**Kick-off: three-jaw pneumatic parallel gripper with dust cover**

Machine builders who buy our catalogue grippers are putting them inside lathes and on loading gantries, where chips and coolant get into the slides. They want a covered three-jaw gripper for round parts that fits the flanges and fingers they already have. Plan for 1,000 a year of this size and variant.

**Performance**
- Jaws move together and centre the part; travel 4 mm each.
- At 0.5 MPa, each jaw grips with 62 N closing and 82 N opening, 30 mm above the finger seats.
- Payload 0.9 kg. Finger friction is 0.2, and the grip must hold four times the weight.
- 60 cycles a minute on filtered air at 0.1 to 0.6 MPa.

**Size**
- At most 70 mm from mounting face to finger seats.
- Within a 95 mm circle with the jaws open, without fingers or fittings.
- At most 500 g.

**Fixed interfaces**
- Machine: 34 mm centring boss, under 2 mm high; 44 mm bolt circle with three M4 in line with the jaws and three M5 midway between; 3 mm locating pin 23 mm from the axis, 30° from a jaw. Some customers bolt from the front with M4 screws.
- Fingers: seats 20 x 8 mm, two M4 screws 11 mm apart, a 2 mm cross key between them, centred 22.5 mm from the axis when closed.
- Air: two M5 ports.
- Sensing: two 4 mm round cylinder switches, sold separately.

**Environment and service**
- Chips and coolant must stay out of the slides.
- A worn cover must be replaceable with the gripper on its machine.

**Cost and making**
- Works cost at most €140.
- We are a precision machine shop with no casting plant. Special tooling must be simple enough to pay off at this volume. One fitter assembles each unit at a bench, without matching parts.

---

### What the fingers ask of the slides

The grip acts 30 mm above the seats, so tipping matters as much as thrust. The worst case is gripping outward in a bore at 0.6 MPa: 82 × 0.6/0.5 = 98 N on each finger.

The payload is the easier demand. Three jaws at 62 N with friction 0.2 hold 37 N, which is 4.2 times the 8.8 N weight of 0.9 kg.

### One piston, three jaws

| Choice | Option | At the brief's limits | Result |
|---|---|---|---|
| Drive | A cylinder for each jaw | 82 N at 0.5 MPa needs 164 mm², a 14.5 mm bore before friction; nothing ties the jaws together | Does not centre |
| | One piston, three bell cranks | A 10 mm arm swings 28° for a 4.8 mm stroke; three levers and three pins more, with line contacts | Costs more |
| | One piston, one slanted cam | Jaws tied by one piece, with flat sliding contacts | Taken |
| Bore | 25 mm, 12 mm stem | 189 N closing gives 59 N a jaw after wedge friction alone | Too weak |
| | 32 mm, 16 mm stem | 302 N closing, 402 N opening at 0.5 MPa | Taken |
| Wedge, from the axis | 45° | 76 N a jaw closing before slide friction, an estimated 58 N after it | Too weak |
| | 30° | Strong enough, but a 6.9 mm stroke makes the body 2.2 mm longer | Held back in case the force test fails |
| | 40° | 4.77 mm stroke for 4 mm of jaw travel | Taken |

### Does the thrust reach the fingers?

I take 12 N of seal drag and a friction of 0.12 in greased slides and wedges, a friction angle of 6.8°.

| | Closing | Opening |
|---|---|---|
| Piston thrust at 0.5 MPa | 302 N | 402 N |
| Share of each jaw, less drag | 97 N | 130 N |
| After the wedge, ÷ tan 46.8° | 91 N | 122 N |
| Left at the finger, estimated | 66 N | 86 N |
| Needed | 62 N | 82 N |

The last step would cost more without the cam's help. Its axial force acts on the jaw's inner end, against the tipping from the finger. The margin still depends on grease: at a friction of 0.2 I estimate 52 and 70 N.

### Slides long enough when open

Each jaw has a flange 16 mm wide and 6.5 mm high in a T-slot of the guide. Fully open, the flange's underside starts 18.7 mm from the axis. A 60 mm round guide, less its 1 mm lead-in, would leave 10.3 mm of bearing. Three ears carry the slots out to a radius of 34 mm and leave about 14 mm.

In the worst case I estimate 235 N on the slot's roof. On two ledges 3.4 mm wide, over half the length, that is 235/(2 × 3.4 × 7) = 5 MPa on average, and about twice that at the end.

Play after coating is about 0.04 mm. At the finger that becomes 0.04 × 47/14 = 0.13 mm of rocking.

### The cam pulls as well as pushes

The cam is a 27.6 mm head on a 15.95 mm stem, with three slanted T-slots. A slot's floor pushes the jaw's hook out; its lips pull it back. The 9.5 x 3 mm slots fit hooks 8 mm wide and just under 3 mm thick.

Both stops are plain faces. Opening ends when the piston's 25 mm boss meets the guide. Closing ends when the cam's head lands in the guide's pocket, which leaves 1.4 mm between piston and cap for the air to enter. The cam's stem sets the stroke between them at 4.97 mm: 4.77 mm for the jaws' travel and 0.2 mm for play at the hooks, coating and tolerances.

### Air, switches and the body

The body is 54 mm across and 36 mm high. On the fixed 44 mm bolt circle, the M5 threads leave 3.5 mm to the bore, 1.65 mm to the circlip's groove and 2.5 mm to the outside.

The M5 ports lie 20° to each side of a jaw line, clear of the M4 holes. Each opens through a 1.5 mm orifice. The front one is offset 1.2 mm forward, so the piston seal never crosses it. Hoses and throttles are the customer's.

A magnet ring in the piston trips switches in two grooves along the body. There is no wiring inside. The cap takes 0.6 × 804 = 483 N, which the circlip, less its gap, passes to about 87 mm² of groove at 5.5 MPa.

### Keeping chips out while the jaws move

Sliding metal shields would leave gaps for coolant. A one-piece rubber cover has none. A fold round each pad unrolls over the 4 mm, and three lobes give the open jaws room. Its rim grips a step in the guide and its collars button into grooves under the finger seats, so it changes from the front without a clamp ring.

### Pieces for 1,000 a year

| Piece | Material | Process | What that asks of the shape |
|---|---|---|---|
| Body | aluminium 6063-T6 | extruded, sawn, bored, drilled, hard anodised; bore polished | Switch grooves run the full length |
| Guide | aluminium 6061-T6 | turned, milled, hard anodised | Seal grooves and stem bore in one chucking; slots open outward |
| Piston, cap | aluminium 6061-T6 | turned, hard anodised | Round features only |
| Cam | 42CrMo4, 30 HRC | turned, slots milled, stem ground, nitrocarburised | Run-out groove beside the head |
| Jaw (3) | steel C45 | milled, hardened, ground, nickel plated | Grinding reliefs over the flange |
| End plate | stainless 304, 1 mm | laser-cut, tumbled | Flat |
| Dust cover | chloroprene rubber | compression moulded | Drafted folds; peels off its core |

The cost aim decides the body. From solid bar, every undercut switch groove would be milled; one extrusion die gives both grooves in every length. It also keeps the three jaws identical and the cover in a hand-worked mould.

Bought: M4, M6 and M2.5 screws, a 3 mm dowel, 34 mm circlip, magnet ring, piston and rod seals, and three O-rings.

### Getting the cam onto three hooks

1. Press in the dowel. Fit the guide with its seals, and tighten its three screws through the jaw slots.
2. Grease the jaws and enter them from outside, half way.
3. Hold the cam with its stem in the bore and its head above the guide. Push each jaw in until its nose stops on the stem, 6.0 mm short of closed.
4. Lower the cam. The jaws' necks turn it into line; its lips meet the hooks 7.1 mm above its seat and draw the jaws home.
5. Screw on the end plate. It lets the cam rise only 7.0 mm, so the hooks stay caught when the unit is turned over. The hooks' tips stand 10.0 mm above the cam's seat, so 3.0 mm of each stays behind the lips.
6. From the rear, fit the piston, its M6 bolt, the cap and the circlip. Test for leaks, then stretch on the cover.

For a new cover, only the fingers come off. For new piston seals, the gripper leaves the machine and the circlip comes out. Before either job, the part is taken out, the supply shut off and both sides of the piston vented by hand: air held by check valves at the ports could drive the jaws or shoot the cap out.

### Check against the brief

No gripper may be sold before its manual gives the greasing interval and the rule on check valves.

| Target | Verdict |
|---|---|
| 62 N closing, 82 N opening | To be tested; 66 and 86 N estimated, leaving out the cover's pull of about 4 N on a fully open jaw. That pull leaves no margin in opening; a shortfall would call for a smaller wedge angle, toward 30°, whose longer body still fits in 70 mm |
| 4 mm travel, jaws together | Met: the cam ties the jaws together and moves them 4.97 × tan 40° = 4.17 mm. The 0.06 mm of play at the hooks takes 0.06/cos 40° = 0.08 mm at each reversal and hard anodising 0.02 mm, which leaves 4.07 mm. The spare 0.07 mm allows stem and guide 0.07/tan 40° = 0.08 mm of tolerance between them. With a stem 0.2 mm shorter, the jaws would move only 3.9 mm |
| 0.9 kg at four times its weight | To be tested with the grip; 4.2 times at 62 N |
| 60 cycles a minute | To be tested; at 50 mm/s a stroke takes 0.1 s of the 0.5 s available |
| 0.1 to 0.6 MPa | To be tested, above all for smooth motion at 0.1 |
| Height 70 mm | Met: 63 mm |
| 95 mm circle, open | Met: 77 mm closed; about 85 mm even if the lobes lean out by the full 4.2 mm |
| 500 g | Met: about 440 g, calculated |
| Machine, finger, port and switch interfaces | Met: 34 H9 recess 2 mm deep; three M4 and three M5 on 44 mm, the M5 holes passing M4 screws from the front; 3 H9 hole at 23 mm and 30°; seats 20 x 8 mm, centred at 22.5 mm, with two M4 11 mm apart and a 2 H9 slot; two M5 ports; two 4.2 mm switch grooves |
| Chips and coolant kept out | To be tested |
| Cover changed on the machine | Met, with the fingers off |
| €140 | Not costed yet: pieces, bought parts and assembly must be added up before release; the extruded body, identical jaws and simple mould serve it |
| Simple tooling | One extrusion die and one hand-worked mould; whether they pay off at 1,000 a year can't be said until both are priced |
| One fitter, no matching | One fitter: met by the order above. No matching: not shown until the drawings give slots and flanges limits that keep within their 0.04 mm of play |

What stays open, and what the design asks of its users:
- The grip lasts only as long as the air does, and a part dropped from a gantry can hurt someone. Where it could, the manual must have the customer fit a piloted check valve with a hand vent to each M5 port; how long the grip then holds, and down to what supply pressure such valves still open, has to be tested.
- The force rating needs fresh grease, and the fingers rock by 0.13 mm. An endurance run must set how often to regrease, with the cover and end plate off, so that the grip never falls below 62 and 82 N.
- Switches slide in from the mounting face, so they go in before the gripper is bolted on.
- Mounting from the front means taking the cover off.
- Open jaws pull each collar partly out of its groove at the inner end. An opening moulded 0.4 mm too long would leave little hold, so that length needs checking on every mould run.

design.py (build123d, millimetres) builds the pieces and their assembly, and ends with product, the parts list, where each made piece names the folder of its shop programs. Its other words: bodies: what moves as one, the first standing still; joins: how the copies of a body hold; joints: a tree, each at 0 in the pose drawn; flexible: thin and springy; stops: copies that meet at the end of a range; couples: gears, screws, belts and cables; order: each copy with the way it comes from, and how far; show: about six seconds of the product at work; stands: false if it is held, hung or bolted down; mounted: what a wall, door or bench holds; bends: pressed aside as the other moves; part_of: the larger machine; yearly: how many are made in a year; spec: the ratings, loads, sizes and flows of such a product; aside: pushed off its place meanwhile; drives: what moves each axis; tools: tool points with their payload.

FILE: design.py
"""Three-jaw pneumatic parallel gripper, 32 mm bore, with a rubber dust cover. The jaws stand closed."""
import math

from build123d import *


def tan(degrees):
    return math.tan(math.radians(degrees))


def polar(r, degrees, z=0.0):
    return r * math.cos(math.radians(degrees)), r * math.sin(math.radians(degrees)), z


# Throughout
PITCH = {2.5: 0.45, 4: 0.7, 5: 0.8, 6: 1.0}  # ISO metric coarse
DRILL_POINT = 140
MOUTH = 0.2  # chamfer on tapped and reamed holes
EDGE = 0.3  # broken edges
LEAD, LEAD_L = 0.4, 1  # lead-in for seals, spigots and slides: across, along
JAW_PLAY, STEM_PLAY, SEAT_PLAY = 0.07, 0.05, 0.08  # before coating: hard anodising takes 0.025 and nickel 0.006
ROOT_R = 0.5  # in hardened corners

# Motion: the wedge turns 4.77 of piston travel into 4 at each jaw
JAWS = 3
JAW_ANGLES = [k * 360 / JAWS for k in range(JAWS)]
JAW_TRAVEL = 4
WEDGE = 40  # degrees from the axis
SPARE_STROKE = 0.2  # makes up for play at the hooks, coating and tolerances
STROKE = JAW_TRAVEL / tan(WEDGE) + SPARE_STROKE
RATED_MPA, MOST_MPA = 0.5, 0.6
GRIP_CLOSING, GRIP_OPENING, GRIP_REACH = 62, 82, 30  # newtons a jaw, so far above the pads

# Body; its origin is the middle of the mounting face
BODY_D, BODY_H, BORE = 54, 36, 32  # the bore, 32 H9 and polished to Ra 0.4 for the piston seal
PLUG_D = BORE - SEAT_PLAY  # cap and spigot
RECESS_D, RECESS_H = 34, 2  # centring recess 34 H9
CLIP_GROOVE_D, CLIP_GROOVE_W = 35.7, 1.6  # DIN 472, for a bore of 34
CAP_SHOULDER = 5
BOLT_R = 22  # bolt circle 44
BASE_TAP = (4, 8, 11)  # thread, its depth, drilled depth; in line with the jaws
THROUGH_TAP, THROUGH_ANGLE = (5, 10, BODY_H + 1), 60  # between the jaws
LOCATOR, LOCATOR_R, LOCATOR_ANGLE = (3, 3), 23, 30  # locating hole 3 H9 and its depth
DOWEL_D, DOWEL_L, DOWEL_SUNK, DOWEL_ANGLE = 3, 8, 5, 270  # ISO 2338
DOWEL_TIGHT = 0.03  # its hole in the body is reamed so much smaller
REAM_STOCK, REAM_CLEAR = 0.2, 0.8  # a reamed hole is drilled so much smaller and deeper
PORT_TAP = (5, 5.5, 7.5)  # M5 x 0.8 ports for standard fittings
PORT_FACE_D, PORT_FACE_R, PORT_MOUTH = 10, 26, 0.4  # spot faces, and the chamfer on their threads
ORIFICE_D = 1.5
PORTS = {"opening": (260, 9.8, 0), "closing": (220, 28, 1.2)}  # angle, height
SWITCH_ANGLES, SWITCH_R = (100, 140), 22.5
SWITCH_D, SWITCH_MOUTH, SWITCH_VEE_R, SWITCH_ROUND = 4.2, 3, 24.5, 0.4  # C-slot for 4 mm round switches, slid in before mounting

# Seals
CORD, O_GROOVE_W, O_GROOVE_H = 1.5, 2, 1.2  # O-rings are squeezed by a fifth
BORE_RING_D, PILOT_RING_D = 29.5, 9.5
PISTON_SEAL_ROOT, PISTON_SEAL_W, PISTON_GROOVE_W = 24, 3, 3.3
ROD_SEAL_D, ROD_SEAL_H, ROD_GROOVE_W = 22, 3, 3.5
LIP = 0.3  # a seal's lip stands so far into what it presses on

# Circlip, DIN 472 34 x 1.5
CLIP_T, CLIP_BACK, CLIP_LUG, CLIP_HOLE, CLIP_GAP = 1.5, 3.3, 5.4, 2.5, 6.7

# Cap, from its outer face
CAP_Z = RECESS_H + CLIP_T
CAP_H, CAP_FLANGE_D, CAP_FLANGE_H, CAP_GROOVE_Z = 5.6, 33.9, 1.35, 2.5  # pushed home, the flange clears the circlip's groove

# Guide, from the face that sits on the body
GUIDE_D, GUIDE_H, GUIDE_STEP, GUIDE_CHAMFER = 60, 17.5, 2.5, 1
EAR_D, EAR_FLANK, EAR_CORNER, EAR_BLEND = 68, 25, 2, 8  # three ears carry the slides out into the cover's lobes; their flanks lie on a triangle
EAR_FOOT = (4, 5)  # an ear's underside rises off the cover's rim: at the drum, at the tip
SPIGOT_H, SPIGOT_GROOVE_Z = 5.5, -4
STOP_D, STOP_Z = 25, -6  # the piston lands on this boss
ROD_GROOVE_Z = -4.5
STEM_BORE = 16
POCKET_D, POCKET_Z = 28, 5
SLIDE_Z, SLIDE_RELIEF, SLIDE_NECK = 7, 0.5, 8.4  # the jaws' undersides; grease channel under them; gap for their webs
FLANGE_W, FLANGE_H = 16, 6.5  # what each T-slot takes
SLIDE_W, SLIDE_FLOOR, SLIDE_ROOF = FLANGE_W + JAW_PLAY, SLIDE_Z - JAW_PLAY / 2, SLIDE_Z + FLANGE_H + JAW_PLAY / 2
SLIDE_MOUTH = [(EAR_D / 2, SLIDE_FLOOR - LEAD), (EAR_D / 2 - LEAD_L, SLIDE_FLOOR),
               (EAR_D / 2 - LEAD_L, SLIDE_ROOF), (EAR_D / 2, SLIDE_ROOF + LEAD)]  # a turned groove leads in to floor and roof: radius, height
GUIDE_SCREW = (4, 10, 7, 3)  # ISO 4762: thread, length, head, key
GUIDE_SCREW_Z, GUIDE_SCREW_HOLE, GUIDE_SCREW_BORE = 2.5, 4.5, 7.5
GUIDE_TAP = (4, 9, 11.5)
DOWEL_HOLE_H, DOWEL_PLAY = DOWEL_L - DOWEL_SUNK + 0.5, 0.1  # the spigot centres; the dowel only clocks
MOUNT_BORE, MOUNT_BORE_H = 8, 4.5  # for mounting from the front with M4 screws, with the cover off

# Piston, from its rear face
PISTON_D, PISTON_H, PISTON_BOSS = 31.8, 14.5, 1
PISTON_Z = BODY_H + STOP_Z - STROKE - PISTON_H
MAGNET_D, MAGNET_BORE, MAGNET_H, MAGNET_Z = 31.4, 24, 4, 2
MAGNET_SLIT, MAGNET_GRIP, MAGNET_ROOM = 0.5, 0.2, 0.2  # the slit ring springs over the land and hugs its groove's root
PISTON_GROOVE_Z = 8.5
PILOT_D, PILOT_H, PILOT_GROOVE_Z = 12, 5, 16
PISTON_GROOVES = [(MAGNET_BORE + MAGNET_GRIP, MAGNET_Z, MAGNET_H + MAGNET_ROOM), (PISTON_SEAL_ROOT, PISTON_GROOVE_Z, PISTON_GROOVE_W),
                  (PILOT_D - 2 * O_GROOVE_H, PILOT_GROOVE_Z, O_GROOVE_W)]  # root diameter, place, width
PISTON_BOLT = (6, 20, 10, 5)  # ISO 4762
PISTON_BOLT_Z, PISTON_BOLT_HOLE, PISTON_BOLT_BORE = 6.5, 6.6, 11

# Cam, from the end of its stem
CAM_Z = PISTON_Z + PISTON_H
STEM_D, STEM_L = STEM_BORE - STEM_PLAY, POCKET_Z - STOP_Z + STROKE
STEM_RELIEF_D, STEM_RELIEF_W = 14.4, 2  # run-out for the grinding wheel
HEAD_D, HEAD_H = 27.6, 5.5
CAM_H = STEM_L + HEAD_H
PILOT_SEAT_H = PILOT_H + 0.5
CAM_TAP = (6, 8.5, 11.5)  # from the floor of the pilot's seat
WEDGE_R = 3.2  # where a slot's floor meets the cam's front face; it leaves the head's underside just inside the stem's radius
SLOT_W, HOOK_T, LIP_T = 9.5, 3, 3  # the T-slot's width, its height and its lips, square to the floor
HOOK_NECK, LIP_GAP, HOOK_ROOM = 3.5, 4.7, 0.2  # the hook's neck, the gap it runs in, and room over the lips
FLARE_AT, FLARE = 8.5, 30  # so far down the slope the gap opens, by this angle a side, and the necks turn the cam into line

# Jaw, from its underside at the pad's inner end
PAD_R, PAD_L, PAD_W, PAD_TOP, PAD_PROUD, PAD_CORNER = 12.5, 20, 8, 63, 3, 0.5  # the pad is 8 h9 wide
PAD_HOLES, PAD_TAP = 11, (4, 8, 10.5)  # two M4 for the finger
KEY_W, KEY_H = 2, 2  # locating slot 2 H9
JAW_Z = BODY_H + SLIDE_Z
JAW_H = PAD_TOP - JAW_Z
FLANGE_NOSE, HEEL = 2.5, 0.2  # the flange ends bluntly so far inside the pad; the edge that it bears on is eased
FLANGE_BEVEL = 3.5  # keeps the flange's outer corners off the cover when the jaw is open
RELIEF_R, RELIEF_DEPTH, RELIEF_Z = 1, 0.6, 7.6  # grinding relief over the flange
NOSE_L, NOSE_H = 10.5, 10.2  # the nose reaches under the end plate
HOOK_H, HOOK_CORNER = 8, 1.5  # the hook ends below its neck, which meets the cam first; its bevels lead in and clear the other hooks
WAIST_H, WAIST_DEPTH, WAIST_ROUND = 2, 0.6, 1  # groove for the cover's collar
WAIST_END = 1.3  # its depth at the pad's ends, where the travel drags on the collar
WAIST_L, WAIST_W = PAD_L - 2 * WAIST_END, PAD_W - 2 * WAIST_DEPTH
HOOK_FACE, HOOK_BACK, HOOK_SHOULDER = JAW_PLAY / 2, HOOK_T - JAW_PLAY / 2, HOOK_T + LIP_T + HOOK_ROOM  # above the slot's floor
JAW_WEDGE = (WEDGE_R - PAD_R, CAM_Z + CAM_H - JAW_Z)  # the front edge of the cam's slot floor
HOOKING_OUT = STEM_D / 2 - (PAD_R - NOSE_L)  # a jaw whose nose rests on the stem stands so far out, with its hook under the mouth of its slot
HOOKING_LIFT = HOOKING_OUT / tan(WEDGE)  # the cam's lips then meet the hooks so far above its seat

# End plate
PLATE_Z = BODY_H + GUIDE_H
PLATE_D, PLATE_T, PLATE_ROOM, PLATE_ROUND = 50, 1, 0.5, 0.8
PLATE_SCREW_R, PLATE_SCREW_ANGLE, PLATE_HOLE = 21, 32, 2.9
PLATE_SCREW = (2.5, 6, 4.7, 1.4, 1.5)  # ISO 7380: thread, length, head, its height, key
PLATE_TAP = (2.5, 6, 7.5)

# Dust cover, from the underside of its rim
COVER_H, COVER_EDGE = 23.2, 0.8
SEAM_Z, SEAM_STEP = 22, 0.2  # the mould's seam, just under the top edge
COVER_R, LOBE_R = (33.5, 32), (38.5, 37.8)  # at the foot of the lobes, and at the seam
LOBE_HALF, LOBE_FLANK, LOBE_CORNER, LOBE_BLEND = 10.2, 30, 6.5, 8
LOBE_FOOT, LOBE_SLOPE, LOBE_EDGE = 2, 40, 1  # the lobes' undersides, and their blend into the wall
COVER_WALL, COVER_ROOF, RIM_H = 1.2, 1, 3.5
RIM_GRIP, COLLAR_GRIP = 0.6, 0.3  # rim and collars are stretched so much a side onto their seats
COLLAR_INNER_GRIP = 0.8  # more at a collar's inner end, which stays in its groove as the fold unrolls
FOLD = [(7.7, 5.9, 1.7), (18.2, 20.8, 1.3), (27.3, 7.9, 2.2)]  # half of a fold: x, y and half width at each bend
ISLAND_ROUND = (3, 0.5)  # corners of the island that a fold encloses, at its inner and outer bends
FOLD_DEPTH, FOLD_WALL, FOLD_DRAFT, FOLD_ROUND = 3, 0.85, 11, 0.5
COLLAR_TOP = PAD_TOP - PAD_PROUD - BODY_H
COLLAR = [(3, COVER_H - 0.1), (1.4, COVER_H + 0.2), (0.1, COLLAR_TOP)]  # the roof rises to each pad: distance from it, height
COLLAR_BEAD = 1

ON_BASE = (Align.CENTER, Align.CENTER, Align.MIN)
HANGING = (Align.CENTER, Align.CENTER, Align.MAX)


def half_section(*points):
    """An outline in (x, z): half of a round piece, or the side of a flat one."""
    with BuildSketch(Plane.XZ) as section:
        Polygon(*points, align=None)
    return section.sketch


def stepped_hole(d, depth, core, drilled, point=DRILL_POINT, mouth=MOUTH):
    """A chamfered hole along -z, finished to d in a deeper drilled one."""
    with BuildPart() as hole:
        revolve(half_section((0, 0), (d / 2 + mouth, 0), (d / 2, -mouth), (d / 2, -depth), (core / 2, -depth),
                             (core / 2, -drilled), (0, -drilled - core / 2 * tan(90 - point / 2))), Axis.Z)
    return hole.part


def tapped_hole(d, depth, drilled, point=DRILL_POINT, mouth=MOUTH):
    return stepped_hole(d, depth, d - PITCH[d], drilled, point, mouth)


def reamed_hole(d, depth, play=0.0):
    return stepped_hole(d + play, depth, d - REAM_STOCK, depth + REAM_CLEAR)


def wedge_plane(x, z):
    """The floor of a wedge slot, from its front edge: its z points out of the floor, its x down the slope."""
    return Plane((x, 0, z), x_dir=(tan(WEDGE), 0, -1), z_dir=(1, 0, tan(WEDGE)))


def on_slope(above, z):
    """The place (x, z) in a jaw that lies so far above the floor of the cam's slot."""
    return JAW_WEDGE[0] + (JAW_WEDGE[1] - z) * tan(WEDGE) + above * math.hypot(1, tan(WEDGE)), z


def slope_at(above, x):
    """The place (x, z) in a jaw, at a given x, that lies so far above that floor."""
    return x, (on_slope(above, 0)[0] - x) / tan(WEDGE)


def flange_front():
    """The inner end of a jaw's flange in (x, z): eased heel, slanted shoulder, blunt nose and lead-in."""
    heel = on_slope(HOOK_SHOULDER, HEEL)
    return [(heel[0] + HEEL * LEAD_L / LEAD, 0), heel, slope_at(HOOK_SHOULDER, -FLANGE_NOSE),
            (-FLANGE_NOSE, FLANGE_H - LEAD), (LEAD_L - FLANGE_NOSE, FLANGE_H)]


def slide_wall(width, r):
    """One wall of a slot in the guide, in (x, y). It flares where it comes out at radius r, and runs on clear of the ear."""
    mouth = math.sqrt(r ** 2 - (width / 2 + LEAD) ** 2)
    return [(0, width / 2), (mouth - LEAD_L, width / 2), (mouth + 2 * LEAD_L, width / 2 + 3 * LEAD)]


def lip_edge():
    """The edge of one of the cam's lips: down the slope, across it."""
    return [(-HEAD_D / 2, LIP_GAP / 2), (FLARE_AT, LIP_GAP / 2), (FLARE_AT + LIP_T, LIP_GAP / 2 + LIP_T * tan(FLARE))]


def guide_outline():
    """The drum with its three ears."""
    with BuildSketch(Plane.XY.offset(GUIDE_H)) as outline:
        RegularPolygon(EAR_FLANK, JAWS, major_radius=False)
        Circle(EAR_D / 2, mode=Mode.INTERSECT)
        Circle(GUIDE_D / 2)
        for d, blend in ((EAR_D, EAR_CORNER), (GUIDE_D, EAR_BLEND)):
            fillet(outline.vertices().filter_by(lambda v: abs(math.hypot(v.X, v.Y) - d / 2) < 0.01 and abs(v.Y) > 1), blend)
    return outline.sketch


def body_section():
    """The extruded outline, with its two switch grooves."""
    flare, half = BODY_D / 2 - SWITCH_VEE_R, SWITCH_MOUTH / 2
    with BuildSketch() as section:
        Circle(BODY_D / 2)
        with Locations(*[Rot(0, 0, angle) for angle in SWITCH_ANGLES]):
            Polygon((SWITCH_R, -half), (SWITCH_VEE_R, -half), (BODY_D / 2, -half - flare), (BODY_D / 2, half + flare),
                    (SWITCH_VEE_R, half), (SWITCH_R, half), align=None, mode=Mode.SUBTRACT)
            with Locations((SWITCH_R, 0)):
                Circle(SWITCH_D / 2, mode=Mode.SUBTRACT)
        fillet(section.vertices().filter_by(lambda v: v.Y > 1), SWITCH_ROUND)
    return section.sketch


def make_body():
    r, bore, recess = BODY_D / 2, BORE / 2, RECESS_D / 2
    with BuildPart() as body:
        extrude(body_section(), BODY_H)
        # Centring recess, circlip groove, the cap's shoulder and the bore
        revolve(half_section((0, 0), (recess + EDGE, 0), (recess, EDGE), (recess, RECESS_H), (CLIP_GROOVE_D / 2, RECESS_H),
                             (CLIP_GROOVE_D / 2, RECESS_H + CLIP_GROOVE_W), (recess, RECESS_H + CLIP_GROOVE_W), (recess, CAP_SHOULDER),
                             (bore + LEAD, CAP_SHOULDER), (bore, CAP_SHOULDER + LEAD_L), (bore, BODY_H - LEAD_L),
                             (bore + LEAD, BODY_H), (0, BODY_H)), Axis.Z, mode=Mode.SUBTRACT)
        for z, inward in ((0, 1), (BODY_H, -1)):
            revolve(half_section((r - 2 * EDGE, z - inward * EDGE), (r + EDGE, z - inward * EDGE), (r + EDGE, z + 2 * inward * EDGE)),
                    Axis.Z, mode=Mode.SUBTRACT)
        # Mounting face
        from_below = (180, 0, 0)
        with PolarLocations(BOLT_R, JAWS):
            add(tapped_hole(*BASE_TAP), from_below, mode=Mode.SUBTRACT)
        with PolarLocations(BOLT_R, JAWS, THROUGH_ANGLE):
            add(tapped_hole(*THROUGH_TAP), from_below, mode=Mode.SUBTRACT)
        with Locations(polar(LOCATOR_R, LOCATOR_ANGLE)):
            add(reamed_hole(*LOCATOR), from_below, mode=Mode.SUBTRACT)
        # Guide face
        with Locations(*[polar(BOLT_R, angle, BODY_H) for angle in JAW_ANGLES]):
            add(tapped_hole(*GUIDE_TAP), mode=Mode.SUBTRACT)
        with Locations(polar(BOLT_R, DOWEL_ANGLE, BODY_H)):
            add(reamed_hole(DOWEL_D, DOWEL_SUNK, -DOWEL_TIGHT), mode=Mode.SUBTRACT)
        # Ports
        for angle, z, forward in PORTS.values():
            with Locations(Plane(polar(PORT_FACE_R, angle, z), x_dir=(0, 0, 1), z_dir=polar(1, angle))):
                Cylinder(PORT_FACE_D / 2, r, align=ON_BASE, mode=Mode.SUBTRACT)
                add(tapped_hole(*PORT_TAP, point=180, mouth=PORT_MOUTH), mode=Mode.SUBTRACT)
                with Locations((forward, 0)):
                    Cylinder(ORIFICE_D / 2, PORT_FACE_R, align=HANGING, mode=Mode.SUBTRACT)
    return body.part


def make_cap():
    flange, plug, root = CAP_FLANGE_D / 2, PLUG_D / 2, BORE / 2 - O_GROOVE_H
    with BuildPart() as cap:
        revolve(half_section((0, 0), (flange, 0), (flange, CAP_FLANGE_H), (plug, CAP_FLANGE_H),
                             (plug, CAP_GROOVE_Z), (root, CAP_GROOVE_Z), (root, CAP_GROOVE_Z + O_GROOVE_W), (plug, CAP_GROOVE_Z + O_GROOVE_W),
                             (plug, CAP_H), (0, CAP_H)), Axis.Z)
        chamfer(cap.edges().filter_by(GeomType.CIRCLE).sort_by(Axis.Z)[-1], EDGE)
    return cap.part


def make_guide():
    spigot, root, stem = PLUG_D / 2, BORE / 2 - O_GROOVE_H, STEM_BORE / 2
    neck, r, ear = BODY_D / 2, GUIDE_D / 2, EAR_D / 2
    with BuildPart() as guide:
        # Drum and ears, with the ears' undersides and the lead-in groove
        extrude(guide_outline(), GUIDE_H - EAR_FOOT[0], dir=(0, 0, -1))
        chamfer(guide.edges().group_by(Axis.Z)[-1], GUIDE_CHAMFER)
        revolve(half_section((r, EAR_FOOT[0]), (ear + 1, EAR_FOOT[0]), (ear, EAR_FOOT[1])), Axis.Z, mode=Mode.SUBTRACT)
        revolve(half_section(*SLIDE_MOUTH, (ear + 1, SLIDE_Z)), Axis.Z, mode=Mode.SUBTRACT)
        # Stop boss, spigot with its O-ring groove, and the step for the cover's rim
        revolve(half_section((0, STOP_Z), (STOP_D / 2, STOP_Z), (STOP_D / 2, -SPIGOT_H), (spigot - LEAD, -SPIGOT_H), (spigot, LEAD - SPIGOT_H),
                             (spigot, SPIGOT_GROOVE_Z), (root, SPIGOT_GROOVE_Z), (root, SPIGOT_GROOVE_Z + O_GROOVE_W),
                             (spigot, SPIGOT_GROOVE_Z + O_GROOVE_W), (spigot, 0), (neck - EDGE, 0), (neck, EDGE), (neck, GUIDE_STEP),
                             (r - EDGE, GUIDE_STEP), (r, GUIDE_STEP + EDGE), (r, EAR_FOOT[0]), (0, EAR_FOOT[0])), Axis.Z)
        # Stem bore, rod seal groove and cam pocket
        revolve(half_section((0, STOP_Z), (stem + EDGE, STOP_Z), (stem, STOP_Z + EDGE), (stem, ROD_GROOVE_Z), (ROD_SEAL_D / 2, ROD_GROOVE_Z),
                             (ROD_SEAL_D / 2, ROD_GROOVE_Z + ROD_GROOVE_W), (stem, ROD_GROOVE_Z + ROD_GROOVE_W), (stem, POCKET_Z - LEAD),
                             (stem + LEAD, POCKET_Z), (POCKET_D / 2, POCKET_Z), (POCKET_D / 2, GUIDE_H - LEAD),
                             (POCKET_D / 2 + LEAD, GUIDE_H), (0, GUIDE_H)), Axis.Z, mode=Mode.SUBTRACT)
        # T-slots with flared mouths
        for wall, low, high in ((slide_wall(SLIDE_W, ear - LEAD_L), SLIDE_FLOOR, SLIDE_ROOF),
                                (slide_wall(SLIDE_NECK, ear), SLIDE_Z - SLIDE_RELIEF, GUIDE_H)):
            with BuildSketch(Plane.XY.offset(low)):
                with PolarLocations(0, JAWS):
                    Polygon(*[(x, -y) for x, y in wall], *wall[::-1], align=None)
            extrude(amount=high - low, mode=Mode.SUBTRACT)
        for angle in JAW_ANGLES:
            with BuildSketch(Plane.YZ.rotated((0, 0, angle))):
                with Locations((0, GUIDE_H)):
                    RegularPolygon(SLIDE_NECK / 2 + EDGE, 4)  # breaks the slot's edges
            extrude(amount=ear, mode=Mode.SUBTRACT)
        # Its own screws lie under the jaws, the mounting holes between them
        with Locations(*[polar(BOLT_R, angle, SLIDE_Z) for angle in JAW_ANGLES]):
            CounterBoreHole(GUIDE_SCREW_HOLE / 2, GUIDE_SCREW_BORE / 2, SLIDE_Z - GUIDE_SCREW_Z)
        with Locations((0, 0, GUIDE_H)):
            with PolarLocations(BOLT_R, JAWS, THROUGH_ANGLE):
                CounterBoreHole(GUIDE_SCREW_HOLE / 2, MOUNT_BORE / 2, MOUNT_BORE_H)
            with PolarLocations(PLATE_SCREW_R, JAWS, PLATE_SCREW_ANGLE):
                add(tapped_hole(*PLATE_TAP), mode=Mode.SUBTRACT)
        with Locations(polar(BOLT_R, DOWEL_ANGLE)):
            add(reamed_hole(DOWEL_D, DOWEL_HOLE_H, DOWEL_PLAY), (180, 0, 0), mode=Mode.SUBTRACT)
    return guide.part


def make_piston():
    r, front = PISTON_D / 2, PISTON_H - PISTON_BOSS
    pilot, tip = (PILOT_D - SEAT_PLAY) / 2, PISTON_H + PILOT_H
    with BuildPart() as piston:
        revolve(half_section((0, 0), (r - EDGE, 0), (r, EDGE), (r, front - EDGE), (r - EDGE, front), (STOP_D / 2, front), (STOP_D / 2, PISTON_H),
                             (pilot, PISTON_H), (pilot, tip - EDGE), (pilot - EDGE, tip), (0, tip)), Axis.Z)
        # Grooves for the magnet, the piston seal and the pilot's O-ring
        with BuildSketch(Plane.XZ):
            for root, z, width in PISTON_GROOVES:
                with Locations((root / 2, z)):
                    Rectangle(r, width, align=Align.MIN)
        revolve(axis=Axis.Z, mode=Mode.SUBTRACT)
        with Locations(Rot(180, 0, 0)):
            CounterBoreHole(PISTON_BOLT_HOLE / 2, PISTON_BOLT_BORE / 2, PISTON_BOLT_Z)
        chamfer(piston.edges().filter_by(GeomType.CIRCLE).group_by(Axis.Z)[0].sort_by(SortBy.RADIUS)[0], EDGE)
    return piston.part


def make_cam():
    seat, stem, head = PILOT_D / 2, STEM_D / 2, HEAD_D / 2
    with BuildPart() as slot:
        Box(HEAD_D, SLOT_W, HOOK_T, align=ON_BASE)
        with BuildSketch():
            Polygon(*[(x, -y) for x, y in lip_edge()], *lip_edge()[::-1], align=None)
        extrude(amount=HOOK_T + LIP_T)
        with Locations((0, 0, HOOK_T + LIP_T)):
            Box(HEAD_D, HEAD_D, head, align=ON_BASE)
    with BuildPart() as cam:
        revolve(half_section((0, PILOT_SEAT_H), (seat, PILOT_SEAT_H), (seat, LEAD_L), (seat + LEAD, 0), (stem - LEAD, 0), (stem, LEAD_L),
                             (stem, STEM_L - STEM_RELIEF_W), (STEM_RELIEF_D / 2, STEM_L - STEM_RELIEF_W), (STEM_RELIEF_D / 2, STEM_L),
                             (head - EDGE, STEM_L), (head, STEM_L + EDGE), (head, CAM_H - EDGE), (head - EDGE, CAM_H), (0, CAM_H)), Axis.Z)
        roots = [(seat, 0, PILOT_SEAT_H), (STEM_RELIEF_D / 2, 0, STEM_L - STEM_RELIEF_W), (STEM_RELIEF_D / 2, 0, STEM_L)]
        fillet([cam.edges().filter_by(GeomType.CIRCLE).sort_by_distance(root)[0] for root in roots], ROOT_R)
        with Locations((0, 0, PILOT_SEAT_H)):
            add(tapped_hole(*CAM_TAP), (180, 0, 0), mode=Mode.SUBTRACT)
        # Three slanted flats, each with a T-slot: its floor opens the jaw, its lips close it
        with Locations(*[Rot(0, 0, angle) * wedge_plane(WEDGE_R, CAM_H).location for angle in JAW_ANGLES]):
            add(slot.part, mode=Mode.SUBTRACT)
    return cam.part


def make_jaw():
    with BuildPart() as flange:
        extrude(half_section(*flange_front(), (PAD_L, FLANGE_H), (PAD_L, 0)), FLANGE_W / 2, both=True)
        chamfer(flange.edges().filter_by(Plane.XZ).filter_by(lambda e: e.center().X < PAD_L - 1), LEAD)
        with BuildSketch():
            with Locations((PAD_L, 0)), GridLocations(0, FLANGE_W, 1, 2):
                RegularPolygon(FLANGE_BEVEL, 4)
        extrude(amount=FLANGE_H, mode=Mode.SUBTRACT)
    with BuildPart() as groove:  # for one of the cam's lips; it widens toward the front, where the lip drops in
        extrude(half_section(on_slope(HOOK_BACK, -1), on_slope(HOOK_SHOULDER, -1), slope_at(HOOK_SHOULDER, -FLANGE_NOSE), (-FLANGE_NOSE, NOSE_H + 1),
                             (-NOSE_L - 1, NOSE_H + 1), (-NOSE_L - 1, HOOK_H), on_slope(HOOK_BACK, HOOK_H)), PAD_W, dir=(0, 1, 0))
        fillet(groove.edges().group_by(Axis.Y)[0], ROOT_R)
    with BuildPart() as grooves:
        with Locations((0, HOOK_NECK / 2)):
            add(groove.part)
        mirror(about=Plane.XZ)
    with BuildPart() as jaw:
        # Web and nose
        waist = JAW_H - PAD_PROUD - WAIST_H
        extrude(half_section(on_slope(HOOK_FACE, 0), slope_at(HOOK_FACE, -NOSE_L), (-NOSE_L, NOSE_H - LEAD_L), (LEAD - NOSE_L, NOSE_H),
                             (0, NOSE_H), (0, waist), (PAD_L, waist), (PAD_L, 0)), PAD_W / 2, both=True)
        fillet(jaw.edges().filter_by(Axis.Y).sort_by_distance((0, 0, NOSE_H))[0], ROOT_R)
        # The grooves leave a T-shaped hook, which is bevelled in front
        add(grooves.part, mode=Mode.SUBTRACT)
        with BuildSketch():
            with Locations((-NOSE_L, 0)), GridLocations(0, PAD_W, 1, 2):
                RegularPolygon(HOOK_CORNER, 4)
        extrude(amount=HOOK_H, mode=Mode.SUBTRACT)
        # Flange, and the grinding reliefs over it
        add(flange.part)
        with BuildSketch(Plane.YZ.offset(PAD_L)):
            with Locations((0, RELIEF_Z)), GridLocations(PAD_W + 2 * (RELIEF_R - RELIEF_DEPTH), 0, 2, 1):
                Circle(RELIEF_R)
        extrude(amount=-PAD_L - FLANGE_NOSE, mode=Mode.SUBTRACT)
        # Waist and pad
        with BuildSketch(Plane.XY.offset(waist)):
            with Locations((PAD_L / 2, 0)):
                RectangleRounded(WAIST_L, WAIST_W, WAIST_ROUND)
        extrude(amount=WAIST_H)
        with BuildSketch(Plane.XY.offset(JAW_H)) as pad:
            Rectangle(PAD_L, PAD_W, align=(Align.MIN, Align.CENTER))
            chamfer(pad.vertices(), PAD_CORNER)
        extrude(amount=-PAD_PROUD)
        # The finger's seat
        with Locations((PAD_L / 2, 0, JAW_H)):
            Box(KEY_W, FLANGE_W, KEY_H, align=HANGING, mode=Mode.SUBTRACT)
            chamfer(jaw.edges().group_by(Axis.Z)[-1], EDGE)
            with GridLocations(PAD_HOLES, 0, 2, 1):
                add(tapped_hole(*PAD_TAP), mode=Mode.SUBTRACT)
    return jaw.part


def make_end_plate():
    with BuildPart() as plate:
        Cylinder(PLATE_D / 2, PLATE_T, align=ON_BASE)
        with BuildSketch():
            with PolarLocations(PAD_R - PLATE_ROOM, JAWS):  # the jaws' webs run in these notches
                Rectangle(PAD_L, PAD_W + 2 * PLATE_ROOM, align=(Align.MIN, Align.CENTER))
            with PolarLocations(BOLT_R + MOUNT_BORE / 2, JAWS, THROUGH_ANGLE):  # these clear the mounting screws
                SlotCenterToCenter(MOUNT_BORE, MOUNT_BORE + 2 * PLATE_ROOM)
        extrude(amount=PLATE_T, mode=Mode.SUBTRACT)
        fillet(plate.edges().filter_by(Axis.Z).filter_by(lambda e: abs(math.hypot(e.center().X, e.center().Y) - BOLT_R) > 1), PLATE_ROUND)
        with PolarLocations(PLATE_SCREW_R, JAWS, PLATE_SCREW_ANGLE):
            Hole(PLATE_HOLE / 2)
    return plate.part


def cover_radii(z):
    """The cover's radius between the lobes and over them."""
    return [low + (high - low) * (z - LOBE_FOOT) / (SEAM_Z - LOBE_FOOT) for low, high in (COVER_R, LOBE_R)]


def cover_outline(z, inset):
    """The three-lobed outline at a height, so far inside the skin."""
    waist, tip = (r - inset for r in cover_radii(z))
    corner = math.sqrt((tip + inset) ** 2 - LOBE_HALF ** 2)
    flank = [(x, LOBE_HALF - inset * math.hypot(1, tan(LOBE_FLANK)) + (corner - x) * tan(LOBE_FLANK)) for x in (waist / 2, tip + 1)]
    with BuildSketch(Plane.XY.offset(z)) as outline:
        with PolarLocations(0, JAWS):
            Polygon(*[(x, -y) for x, y in flank], *flank[::-1], align=None)
        Circle(tip, mode=Mode.INTERSECT)
        Circle(waist)
        for r, blend in ((tip, LOBE_CORNER - inset), (waist, LOBE_BLEND + inset)):
            fillet(outline.vertices().filter_by(lambda v: abs(math.hypot(v.X, v.Y) - r) < 0.01 and abs(v.Y) > 1), blend)
    return outline.sketch


def cover_drum(foot, top, inset, blend=0):
    """The lobed drum between two heights; the lobes' undersides slope in to its round foot."""
    r = cover_radii(foot)[0]
    with BuildPart() as drum:
        loft([cover_outline(foot - blend, inset), cover_outline(top, inset)], ruled=True)
        revolve(half_section((r - 2, foot - 2 * tan(LOBE_SLOPE)), (r + LOBE_HALF, foot - 2 * tan(LOBE_SLOPE)),
                             (r + LOBE_HALF, foot + LOBE_HALF * tan(LOBE_SLOPE))), Axis.Z, mode=Mode.SUBTRACT)
        if blend:
            fillet(drum.faces().filter_by(GeomType.CONE).edges().filter_by(lambda e: e.bounding_box().min.Z > foot - blend / 2), blend)
    return drum.part


def fold_outline(z, wall):
    """The five legs of a fold at a height, widened by a wall."""
    grow = wall + (z - COVER_H) * tan(FOLD_DRAFT)
    bends = [(Vector(x, side * y), half + grow) for side in (-1, 1) for x, y, half in FOLD[::side]]
    with BuildSketch(Plane.XY.offset(z)) as outline:
        for (a, ra), (b, rb) in zip(bends, bends[1:]):
            along, lean = (b - a).normalized(), math.degrees(math.acos((ra - rb) / (b - a).length))
            left, right = along.rotate(Axis.Z, lean), along.rotate(Axis.Z, -lean)
            with BuildLine():
                Line(a + right * ra, b + right * rb)
                ThreePointArc(b + right * rb, b + along * rb, b + left * rb)
                Line(b + left * rb, a + left * ra)
                ThreePointArc(a + left * ra, a - along * ra, a + right * ra)
            make_face()
        arc_ends = outline.edges().filter_by(GeomType.CIRCLE).vertices()
        corners = (outline.vertices() - arc_ends).sort_by(Axis.X)
        for pair, r in zip((corners[:2], corners[2:]), ISLAND_ROUND):
            fillet([outline.vertices().sort_by_distance(corner)[0] for corner in pair], r)
    return outline.sketch


def fold(wall, top):
    """A fold's hollow, or with its wall the ridge that it makes inside the cover."""
    with BuildPart() as trough:
        loft([fold_outline(COVER_H - FOLD_DEPTH - wall, wall), fold_outline(top, wall)], ruled=True)
        fillet(trough.edges().group_by(Axis.Z)[0], FOLD_ROUND + wall)
    return trough.part


def pad_outline(grow, z):
    """The outline so far outside the first jaw's pad."""
    with BuildSketch(Plane.XY.offset(z)) as outline:
        with Locations((PAD_R + PAD_L / 2, 0)):
            RectangleRounded(PAD_L + 2 * grow, PAD_W + 2 * grow, WAIST_ROUND + grow)
    return outline.sketch


def cover_skin():
    """The cover's outside, as one solid."""
    with BuildPart() as collar:
        loft([pad_outline(*row) for row in COLLAR])
    with BuildPart() as skin:
        add(cover_drum(LOBE_FOOT, SEAM_Z, 0, LOBE_EDGE))
        revolve(half_section((0, 0), (COVER_R[0], 0), (COVER_R[0], GUIDE_STEP), (COVER_R[0] - SEAM_STEP, RIM_H), (0, RIM_H)), Axis.Z)
        extrude(cover_outline(SEAM_Z, SEAM_STEP), COVER_H - SEAM_Z, dir=(0, 0, 1))
        fillet(skin.edges().group_by(Axis.Z)[-1], COVER_EDGE)
        fillet(skin.edges().group_by(Axis.Z)[0], EDGE)
        with PolarLocations(0, JAWS):
            add(collar.part)
            add(fold(0, COLLAR_TOP + EDGE), mode=Mode.SUBTRACT)
    return skin.part


def cover_room():
    """The room inside the cover, with its four openings."""
    neck, drum = BODY_D / 2 - RIM_GRIP, GUIDE_D / 2 - RIM_GRIP
    with BuildPart() as bead:
        extrude(pad_outline(COLLAR_BEAD, COLLAR_TOP), -WAIST_H)
    with BuildPart() as opening:
        with BuildSketch(Plane.XY.offset(COLLAR_TOP)):
            with Locations((PAD_R + WAIST_END + COLLAR_INNER_GRIP, 0)):
                RectangleRounded(WAIST_L - COLLAR_INNER_GRIP - COLLAR_GRIP, WAIST_W - 2 * COLLAR_GRIP, WAIST_ROUND, align=(Align.MIN, Align.CENTER))
        extrude(amount=-WAIST_H)
    with BuildPart() as room:
        add(cover_drum(RIM_H, COVER_H - COVER_ROOF, COVER_WALL))
        revolve(half_section((0, 0), (neck, 0), (neck, GUIDE_STEP), (drum, GUIDE_STEP), (drum, RIM_H), (0, RIM_H)), Axis.Z)
        with PolarLocations(0, JAWS):
            add(fold(FOLD_WALL, COVER_H), mode=Mode.SUBTRACT)
            add(bead.part, mode=Mode.SUBTRACT)
            add(opening.part)
    return room.part


def make_dust_cover():
    with BuildPart() as cover:
        add(cover_skin())
        add(cover_room(), mode=Mode.SUBTRACT)
    return cover.part


# Bought parts


def o_ring(d):
    with BuildPart() as ring:
        Torus((d + CORD) / 2, CORD / 2)
    return ring.part


def make_bore_o_ring():
    return o_ring(BORE_RING_D)


def make_pilot_o_ring():
    return o_ring(PILOT_RING_D)


def make_piston_seal():
    root, crown = PISTON_SEAL_ROOT / 2 - LIP, BORE / 2 + LIP
    with BuildPart() as seal:
        with BuildSketch(Plane.XZ):  # a broad foot under a narrow round crown
            with Locations((root, 0)):
                RectangleRounded((crown - root) / 2, PISTON_SEAL_W, PISTON_SEAL_W / 5, align=(Align.MIN, Align.CENTER))
            with Locations((crown, 0)):
                SlotOverall(0.8 * (crown - root), 0.6 * PISTON_SEAL_W, align=(Align.MAX, Align.CENTER))
        revolve(axis=Axis.Z)
    return seal.part


def make_rod_seal():
    inner, outer, h = STEM_D / 2, ROD_SEAL_D / 2, ROD_SEAL_H
    with BuildPart() as seal:  # a U-cup: its heel on z = 0, its lips toward the piston
        revolve(half_section((inner + LIP, 0), (inner - LIP, -0.8 * h), (inner + LIP, -h), (inner + 3 * LIP, -h), ((inner + outer) / 2, -h / 2),
                             (outer - 3 * LIP, -h), (outer - LIP, -h), (outer + LIP, -0.8 * h), (outer - LIP, 0)), Axis.Z)
    return seal.part


def make_magnet_ring():
    with BuildPart() as magnet:
        Cylinder(MAGNET_D / 2, MAGNET_H, align=ON_BASE)
        Hole(MAGNET_BORE / 2)
        Box(MAGNET_SLIT, MAGNET_D, MAGNET_H, align=(Align.CENTER, Align.MAX, Align.MIN), mode=Mode.SUBTRACT)
    return magnet.part


def make_circlip():
    outer = CLIP_GROOVE_D / 2
    reach, across = outer - CLIP_LUG + CLIP_HOLE, CLIP_GAP / 2 + CLIP_HOLE  # a plier hole, from the middle of the ring and of the gap
    turn = math.asin(across / reach)
    with BuildPart() as ring:
        with BuildSketch() as flat:
            Circle(outer + CLIP_BACK)
            with Locations((0, -0.2 * CLIP_BACK)):
                Circle(outer - 0.8 * CLIP_BACK, mode=Mode.SUBTRACT)  # the ring thins toward its lugs
            with Locations(Rot(0, 0, math.degrees(turn)) * Pos(-CLIP_GAP / 4, -outer)):
                Rectangle(2 * CLIP_HOLE + CLIP_GAP / 2, 2 * CLIP_LUG)
            mirror(about=Plane.YZ)
            Circle(outer, mode=Mode.INTERSECT)
            Rectangle(CLIP_GAP, 2 * outer, align=(Align.CENTER, Align.MAX), mode=Mode.SUBTRACT)
            fillet(flat.vertices(), 0.2 * CLIP_BACK)
            with Locations(*[(side * across, -reach * math.cos(turn)) for side in (-1, 1)]):
                Circle(CLIP_HOLE / 2, mode=Mode.SUBTRACT)
        extrude(amount=CLIP_T)
    return ring.part


def make_dowel():
    with BuildPart() as pin:
        Cylinder(DOWEL_D / 2, DOWEL_L, align=ON_BASE)
        chamfer(pin.edges().filter_by(GeomType.CIRCLE), EDGE)
    return pin.part


def cap_screw(d, length, head, key):
    with BuildPart() as screw:
        Cylinder(head / 2, d, align=ON_BASE)
        Cylinder(d / 2, length, align=HANGING)
        rims = screw.edges().filter_by(GeomType.CIRCLE).sort_by(Axis.Z)
        chamfer([rims[0], rims[-1]], d / 10)
        with BuildSketch(Plane.XY.offset(d)):
            RegularPolygon(key / 2, 6, major_radius=False)
        extrude(amount=-0.55 * d, mode=Mode.SUBTRACT)
    return screw.part


def make_guide_screw():
    return cap_screw(*GUIDE_SCREW)


def make_piston_bolt():
    return cap_screw(*PISTON_BOLT)


def make_plate_screw():
    d, length, head, high, key = PLATE_SCREW
    with BuildPart() as screw:
        with BuildSketch(Plane.XZ):
            with BuildLine():
                Polyline((0.4 * d, high), (0, high), (0, -length), (d / 2 - EDGE, -length), (d / 2, EDGE - length), (d / 2, 0),
                         (head / 2, 0), (head / 2, MOUTH))
                RadiusArc((head / 2, MOUTH), (0.4 * d, high), -0.6 * head)
            make_face()
        revolve(axis=Axis.Z)
        with BuildSketch(Plane.XY.offset(high)):
            RegularPolygon(key / 2, 6, major_radius=False)
        extrude(amount=-0.4 * d, mode=Mode.SUBTRACT)
    return screw.part

if __name__ == "__main__":
    jaw, bore_ring, guide_screw, plate_screw = make_jaw(), make_bore_o_ring(), make_guide_screw(), make_plate_screw()
    assembly = Compound(children=[
        Location((0, 0, 0)) * make_body(),  # Body-1
        Location((0, 0, BODY_H)) * make_guide(),  # Guide-1
        Location((0, 0, CAP_Z)) * make_cap(),  # Cap-1
        Location((0, 0, PISTON_Z)) * make_piston(),  # Piston-1
        Location((0, 0, CAM_Z)) * make_cam(),  # Cam-1
        *[Location(polar(PAD_R, angle, JAW_Z), angle) * jaw for angle in JAW_ANGLES],  # Jaw
        Location((0, 0, PLATE_Z)) * make_end_plate(),  # End plate-1
        Location((0, 0, BODY_H)) * make_dust_cover(),  # Dust cover-1
        Location((0, 0, RECESS_H)) * make_circlip(),  # Circlip-1
        Location(polar(BOLT_R, DOWEL_ANGLE, BODY_H - DOWEL_SUNK)) * make_dowel(),  # Dowel-1
        *[Location(polar(BOLT_R, angle, BODY_H + GUIDE_SCREW_Z)) * guide_screw for angle in JAW_ANGLES],  # Guide screw
        *[Location(polar(PLATE_SCREW_R, angle + PLATE_SCREW_ANGLE, PLATE_Z + PLATE_T)) * plate_screw for angle in JAW_ANGLES],  # Plate screw
        Location((0, 0, PISTON_Z + PISTON_BOLT_Z), (180, 0, 0)) * make_piston_bolt(),  # Piston bolt-1
        Location((0, 0, PISTON_Z + MAGNET_Z)) * make_magnet_ring(),  # Magnet ring-1
        Location((0, 0, PISTON_Z + PISTON_GROOVE_Z + PISTON_GROOVE_W / 2)) * make_piston_seal(),  # Piston seal-1
        Location((0, 0, BODY_H + ROD_GROOVE_Z + ROD_GROOVE_W)) * make_rod_seal(),  # Rod seal-1
        Location((0, 0, CAP_Z + CAP_GROOVE_Z + O_GROOVE_W / 2)) * bore_ring,  # Bore O-ring-1
        Location((0, 0, BODY_H + SPIGOT_GROOVE_Z + O_GROOVE_W / 2)) * bore_ring,  # Bore O-ring-2
        Location((0, 0, PISTON_Z + PILOT_GROOVE_Z + O_GROOVE_W / 2)) * make_pilot_o_ring(),  # Pilot O-ring-1
    ])

FRONT, REAR = [0, 0, 1], [0, 0, -1]
EACH_JAW = list(enumerate(JAW_ANGLES, 1))
OPENING_AREA, CLOSING_AREA = math.pi / 4 * BORE ** 2, math.pi / 4 * (BORE ** 2 - STEM_BORE ** 2)
# Where the rest stands, seen from the cam, when its lips meet the hooks; from there to home they slide along the wedge
UNDER_CAM = ["Body-1", "Dowel-1", "Guide-1", "Rod seal-1", "Bore O-ring-2", *[f"Guide screw-{n}" for n, _ in EACH_JAW]]
HOOKING = {**{copy: [0, 0, -HOOKING_LIFT] for copy in UNDER_CAM}, **{f"Jaw-{n}": polar(HOOKING_OUT, angle, -HOOKING_LIFT) for n, angle in EACH_JAW}}
NITRILE = {"material": "rubber NBR", "finish": "black rubber"}

product = {
    "name": "Three-jaw pneumatic parallel gripper with dust cover, 32 mm bore",
    "yearly": 1000,  # one size and one variant of a catalogue series
    "pieces": {
        "Body": {"folder": "body", "material": "aluminium 6063-T6", "finish": "#e6e6e8 anodised aluminium"},
        "Guide": {"folder": "guide", "material": "aluminium 6061-T6", "finish": "anodised aluminium"},
        "Cap": {"folder": "cap", "material": "aluminium 6061-T6", "finish": "anodised aluminium"},
        "Piston": {"folder": "piston", "material": "aluminium 6061-T6", "finish": "anodised aluminium"},
        "Cam": {"folder": "cam", "material": "alloy steel 42CrMo4", "finish": "blackened steel"},  # 30 HRC as sold, with a nitrocarburised skin
        "Jaw": {"folder": "jaw", "material": "steel C45", "finish": "#c2c2c2 satin nickel"},
        "End plate": {"folder": "end_plate", "material": "stainless steel 304", "finish": "stainless steel"},
        "Dust cover": {"folder": "dust_cover", "material": "rubber CR", "finish": "#454545 rubber"},
        "Circlip": {"bought": "bore circlip DIN 472 34 x 1.5, groove 35.7 x 1.6", "material": "spring steel", "finish": "nickel steel",
                    "grams": 3.1, "flexible": True},
        "Dowel": {"bought": "ISO2338 3x8", "finish": "stainless steel"},
        "Guide screw": {"bought": "ISO4762 M4x10", "finish": "nickel steel"},
        "Plate screw": {"bought": "ISO7380 M2.5x6", "finish": "stainless steel"},
        "Piston bolt": {"bought": "ISO4762 M6x20"},
        "Magnet ring": {"bought": "rubber-bonded ferrite magnet ring 31.4 x 24 x 4, slit, for 32 mm air cylinders", "finish": "brown rubber",
                        "grams": 4.7, "material": "rubber NBR"},  # ferrite powder in a nitrile binder
        "Piston seal": {"bought": "double-acting pneumatic piston seal 32 x 24 x 3, NBR, 10 bar", "grams": 1.1, **NITRILE},
        "Rod seal": {"bought": "pneumatic rod seal 16 x 22 x 3, NBR U-cup, 10 bar", "grams": 0.5, **NITRILE},
        "Bore O-ring": {"bought": "ORING 29.5x1.5", **NITRILE},
        "Pilot O-ring": {"bought": "ORING 9.5x1.5", **NITRILE},
    },
    "bodies": {
        "frame": ["Body-1"],
        "piston": ["Piston-1", "Cam-1", "Piston bolt-1", "Magnet ring-1", "Piston seal-1", "Pilot O-ring-1"],
        **{f"jaw {n}": [f"Jaw-{n}"] for n, _ in EACH_JAW},
    },
    "joins": [
        ["Dowel-1", "Body-1", "press"],
        # The screws hold by their threads; the glue is removable thread locker
        ["Piston bolt-1", "Cam-1", "glue"],
        *[[f"Guide screw-{n}", "Body-1", "glue"] for n, _ in EACH_JAW],
        *[[f"Plate screw-{n}", "Guide-1", "glue"] for n, _ in EACH_JAW],
    ],
    "joints": [
        {"name": "piston", "type": "slide", "on": "frame", "moves": "piston", "at": [0, 0, CAM_Z], "axis": FRONT, "range": [0, STROKE]},
        *[{"name": f"jaw {n}", "type": "slide", "on": "frame", "moves": f"jaw {n}", "at": polar(PAD_R + PAD_L / 2, angle, JAW_Z + FLANGE_H / 2),
           "axis": polar(1, angle), "range": [0, STROKE * tan(WEDGE)]} for n, angle in EACH_JAW],
    ],
    "stops": [  # they end the jaws' travel too, through the cam; in use the workpiece stops it sooner
        {"joint": "piston", "at": STROKE, "between": ["Piston-1", "Guide-1"]},
        {"joint": "piston", "at": 0, "between": ["Cam-1", "Guide-1"]},
    ],
    # Each jaw's hook runs in a slanted T-slot of the cam
    "couples": [{"follows": f"jaw {n}", "drive": "piston", "ratio": tan(WEDGE), "between": [f"Jaw-{n}", "Cam-1"]} for n, _ in EACH_JAW],
    # The cover's collars are buttoned to the pads and travel with them: its folds unroll and its lobes lean out
    "bends": [["Dust cover-1", f"Jaw-{n}"] for n, _ in EACH_JAW],
    # Supply: air at 0.1 to 0.6 MPa through the two ports, from a valve outside. The gripper has no electrics.
    # Rated: closing at 0.5 MPa, the weaker way. Peak: opening at 0.6 MPa. Both leave out the seals' drag of about 12 N
    "drives": [{"joint": "piston", "by": ["Body-1", "Piston-1"], "rated": int(RATED_MPA * CLOSING_AREA), "peak": int(MOST_MPA * OPENING_AREA),
                "speed": 50, "brake": False}],  # the user's exhaust throttles set the speed
    # The load hangs on the axis between three fingers of the user's, whose friction of 0.2 holds four times its weight
    "tools": [{"on": "Jaw-1", "at": [PAD_R + PAD_L / 2, 0, PAD_TOP], "payload_kg": 0.9}],
    # On their way in, the rod seal is folded, the circlip squeezed, the magnet sprung open, and the other rubber stretched
    "order": [
        {"put": ["Body-1"]},
        {"put": ["Dowel-1"], "from": FRONT, "travel": 10},
        {"group": "guide", "steps": [
            {"put": ["Guide-1"]},
            {"put": ["Rod seal-1"], "from": REAR, "travel": 10},
            {"put": ["Bore O-ring-2"], "from": REAR, "travel": 10}]},
        {"put": ["@guide"], "from": FRONT, "travel": 15},
        {"put": [f"Guide screw-{n}" for n, _ in EACH_JAW], "from": FRONT, "travel": 30},  # 2 N m
        # Slides and wedges take lithium grease with MoS2, NLGI 2, for a friction of 0.12 or less; the seals take plain lithium grease
        *[{"put": [f"Jaw-{n}"], "from": polar(1, angle), "travel": 35} for n, angle in EACH_JAW],
        # The jaws are left half in. One arm holds the cam with its stem in the bore and its head just over the guide;
        # the other pushes each jaw on until its nose stops on the stem, clear of the band that the rod seal runs on.
        # The cam goes straight down over necks and hooks until its lips meet them; pressed on to its seat, it draws the jaws home.
        {"put": ["Cam-1"], "from": FRONT, "travel": 40, "aside": HOOKING},
        {"put": ["End plate-1"], "from": FRONT, "travel": 15},  # it keeps the cam on the hooks when the gripper is turned over
        {"put": [f"Plate screw-{n}" for n, _ in EACH_JAW], "from": FRONT, "travel": 20},  # 0.3 N m
        {"group": "piston", "steps": [
            {"put": ["Piston-1"]},
            {"put": ["Magnet ring-1"], "from": REAR, "travel": 10},
            {"put": ["Piston seal-1"], "from": FRONT, "travel": 15},
            {"put": ["Pilot O-ring-1"], "from": FRONT, "travel": 10}]},
        {"put": ["@piston"], "from": REAR, "travel": 40},
        {"put": ["Piston bolt-1"], "from": REAR, "travel": 45},  # 5 N m; the hooks keep the cam from turning
        {"group": "cap", "steps": [
            {"put": ["Cap-1"]},
            {"put": ["Bore O-ring-1"], "from": FRONT, "travel": 10}]},
        {"put": ["@cap"], "from": REAR, "travel": 15},
        {"put": ["Circlip-1"], "from": REAR, "travel": 10},
        {"put": ["Dust cover-1"], "from": FRONT, "travel": 35},
    ],
    "show": [
        {"move": {"piston": STROKE}, "seconds": 1.4},
        {"move": {"piston": STROKE}, "seconds": 0.5},
        {"move": {"piston": 0}, "seconds": 1.4},
        {"move": {"piston": 0}, "seconds": 0.7},
        *[{"move": {"piston": place}, "seconds": 0.5} for place in (STROKE, 0) * 2],
    ],
    "stands": False,  # in use it is bolted to a tool flange
    "mounted": ["Body-1"],
    "part_of": "robot arm or loading gantry",
    "spec": {
        "size": [None, None, PAD_TOP],
        "grams": 440,
        "mates": [["Body-1", "M5"], ["Body-1", "PCD 44"], ["Jaw-1", "M4"]],
        # The piston drives all three jaws, so each case asks jaw 1 for the sum of their forces
        "work": [{"drive": "piston", "by": "fluid", "out": "jaw 1", "travel": JAW_TRAVEL, "newtons": JAWS * grip, "rated": int(RATED_MPA * area)}
                 for grip, area in ((GRIP_CLOSING, CLOSING_AREA), (GRIP_OPENING, OPENING_AREA))],
        # Full pressure, with each finger pressing outward in a bore
        "loads": [{"in": "Body-1", "bar": 10 * MOST_MPA},
                  *[{"on": f"Jaw-{n}", "newtons": round(GRIP_OPENING * MOST_MPA / RATED_MPA), "way": polar(-1, angle),
                     "at": polar(PAD_R + PAD_L / 2, angle, PAD_TOP + GRIP_REACH)} for n, angle in EACH_JAW]],
        # Each port fills and vents its own side of the piston; a bore of 1 is enough for the rated speed
        "flows": [{"of": "air", "bar": 10 * MOST_MPA, "in": polar(PORT_FACE_R - 1, angle, z), "out": polar(BORE / 2 - 2, angle, z + forward),
                   "bore": 1} for angle, z, forward in PORTS.values()],
    },
}
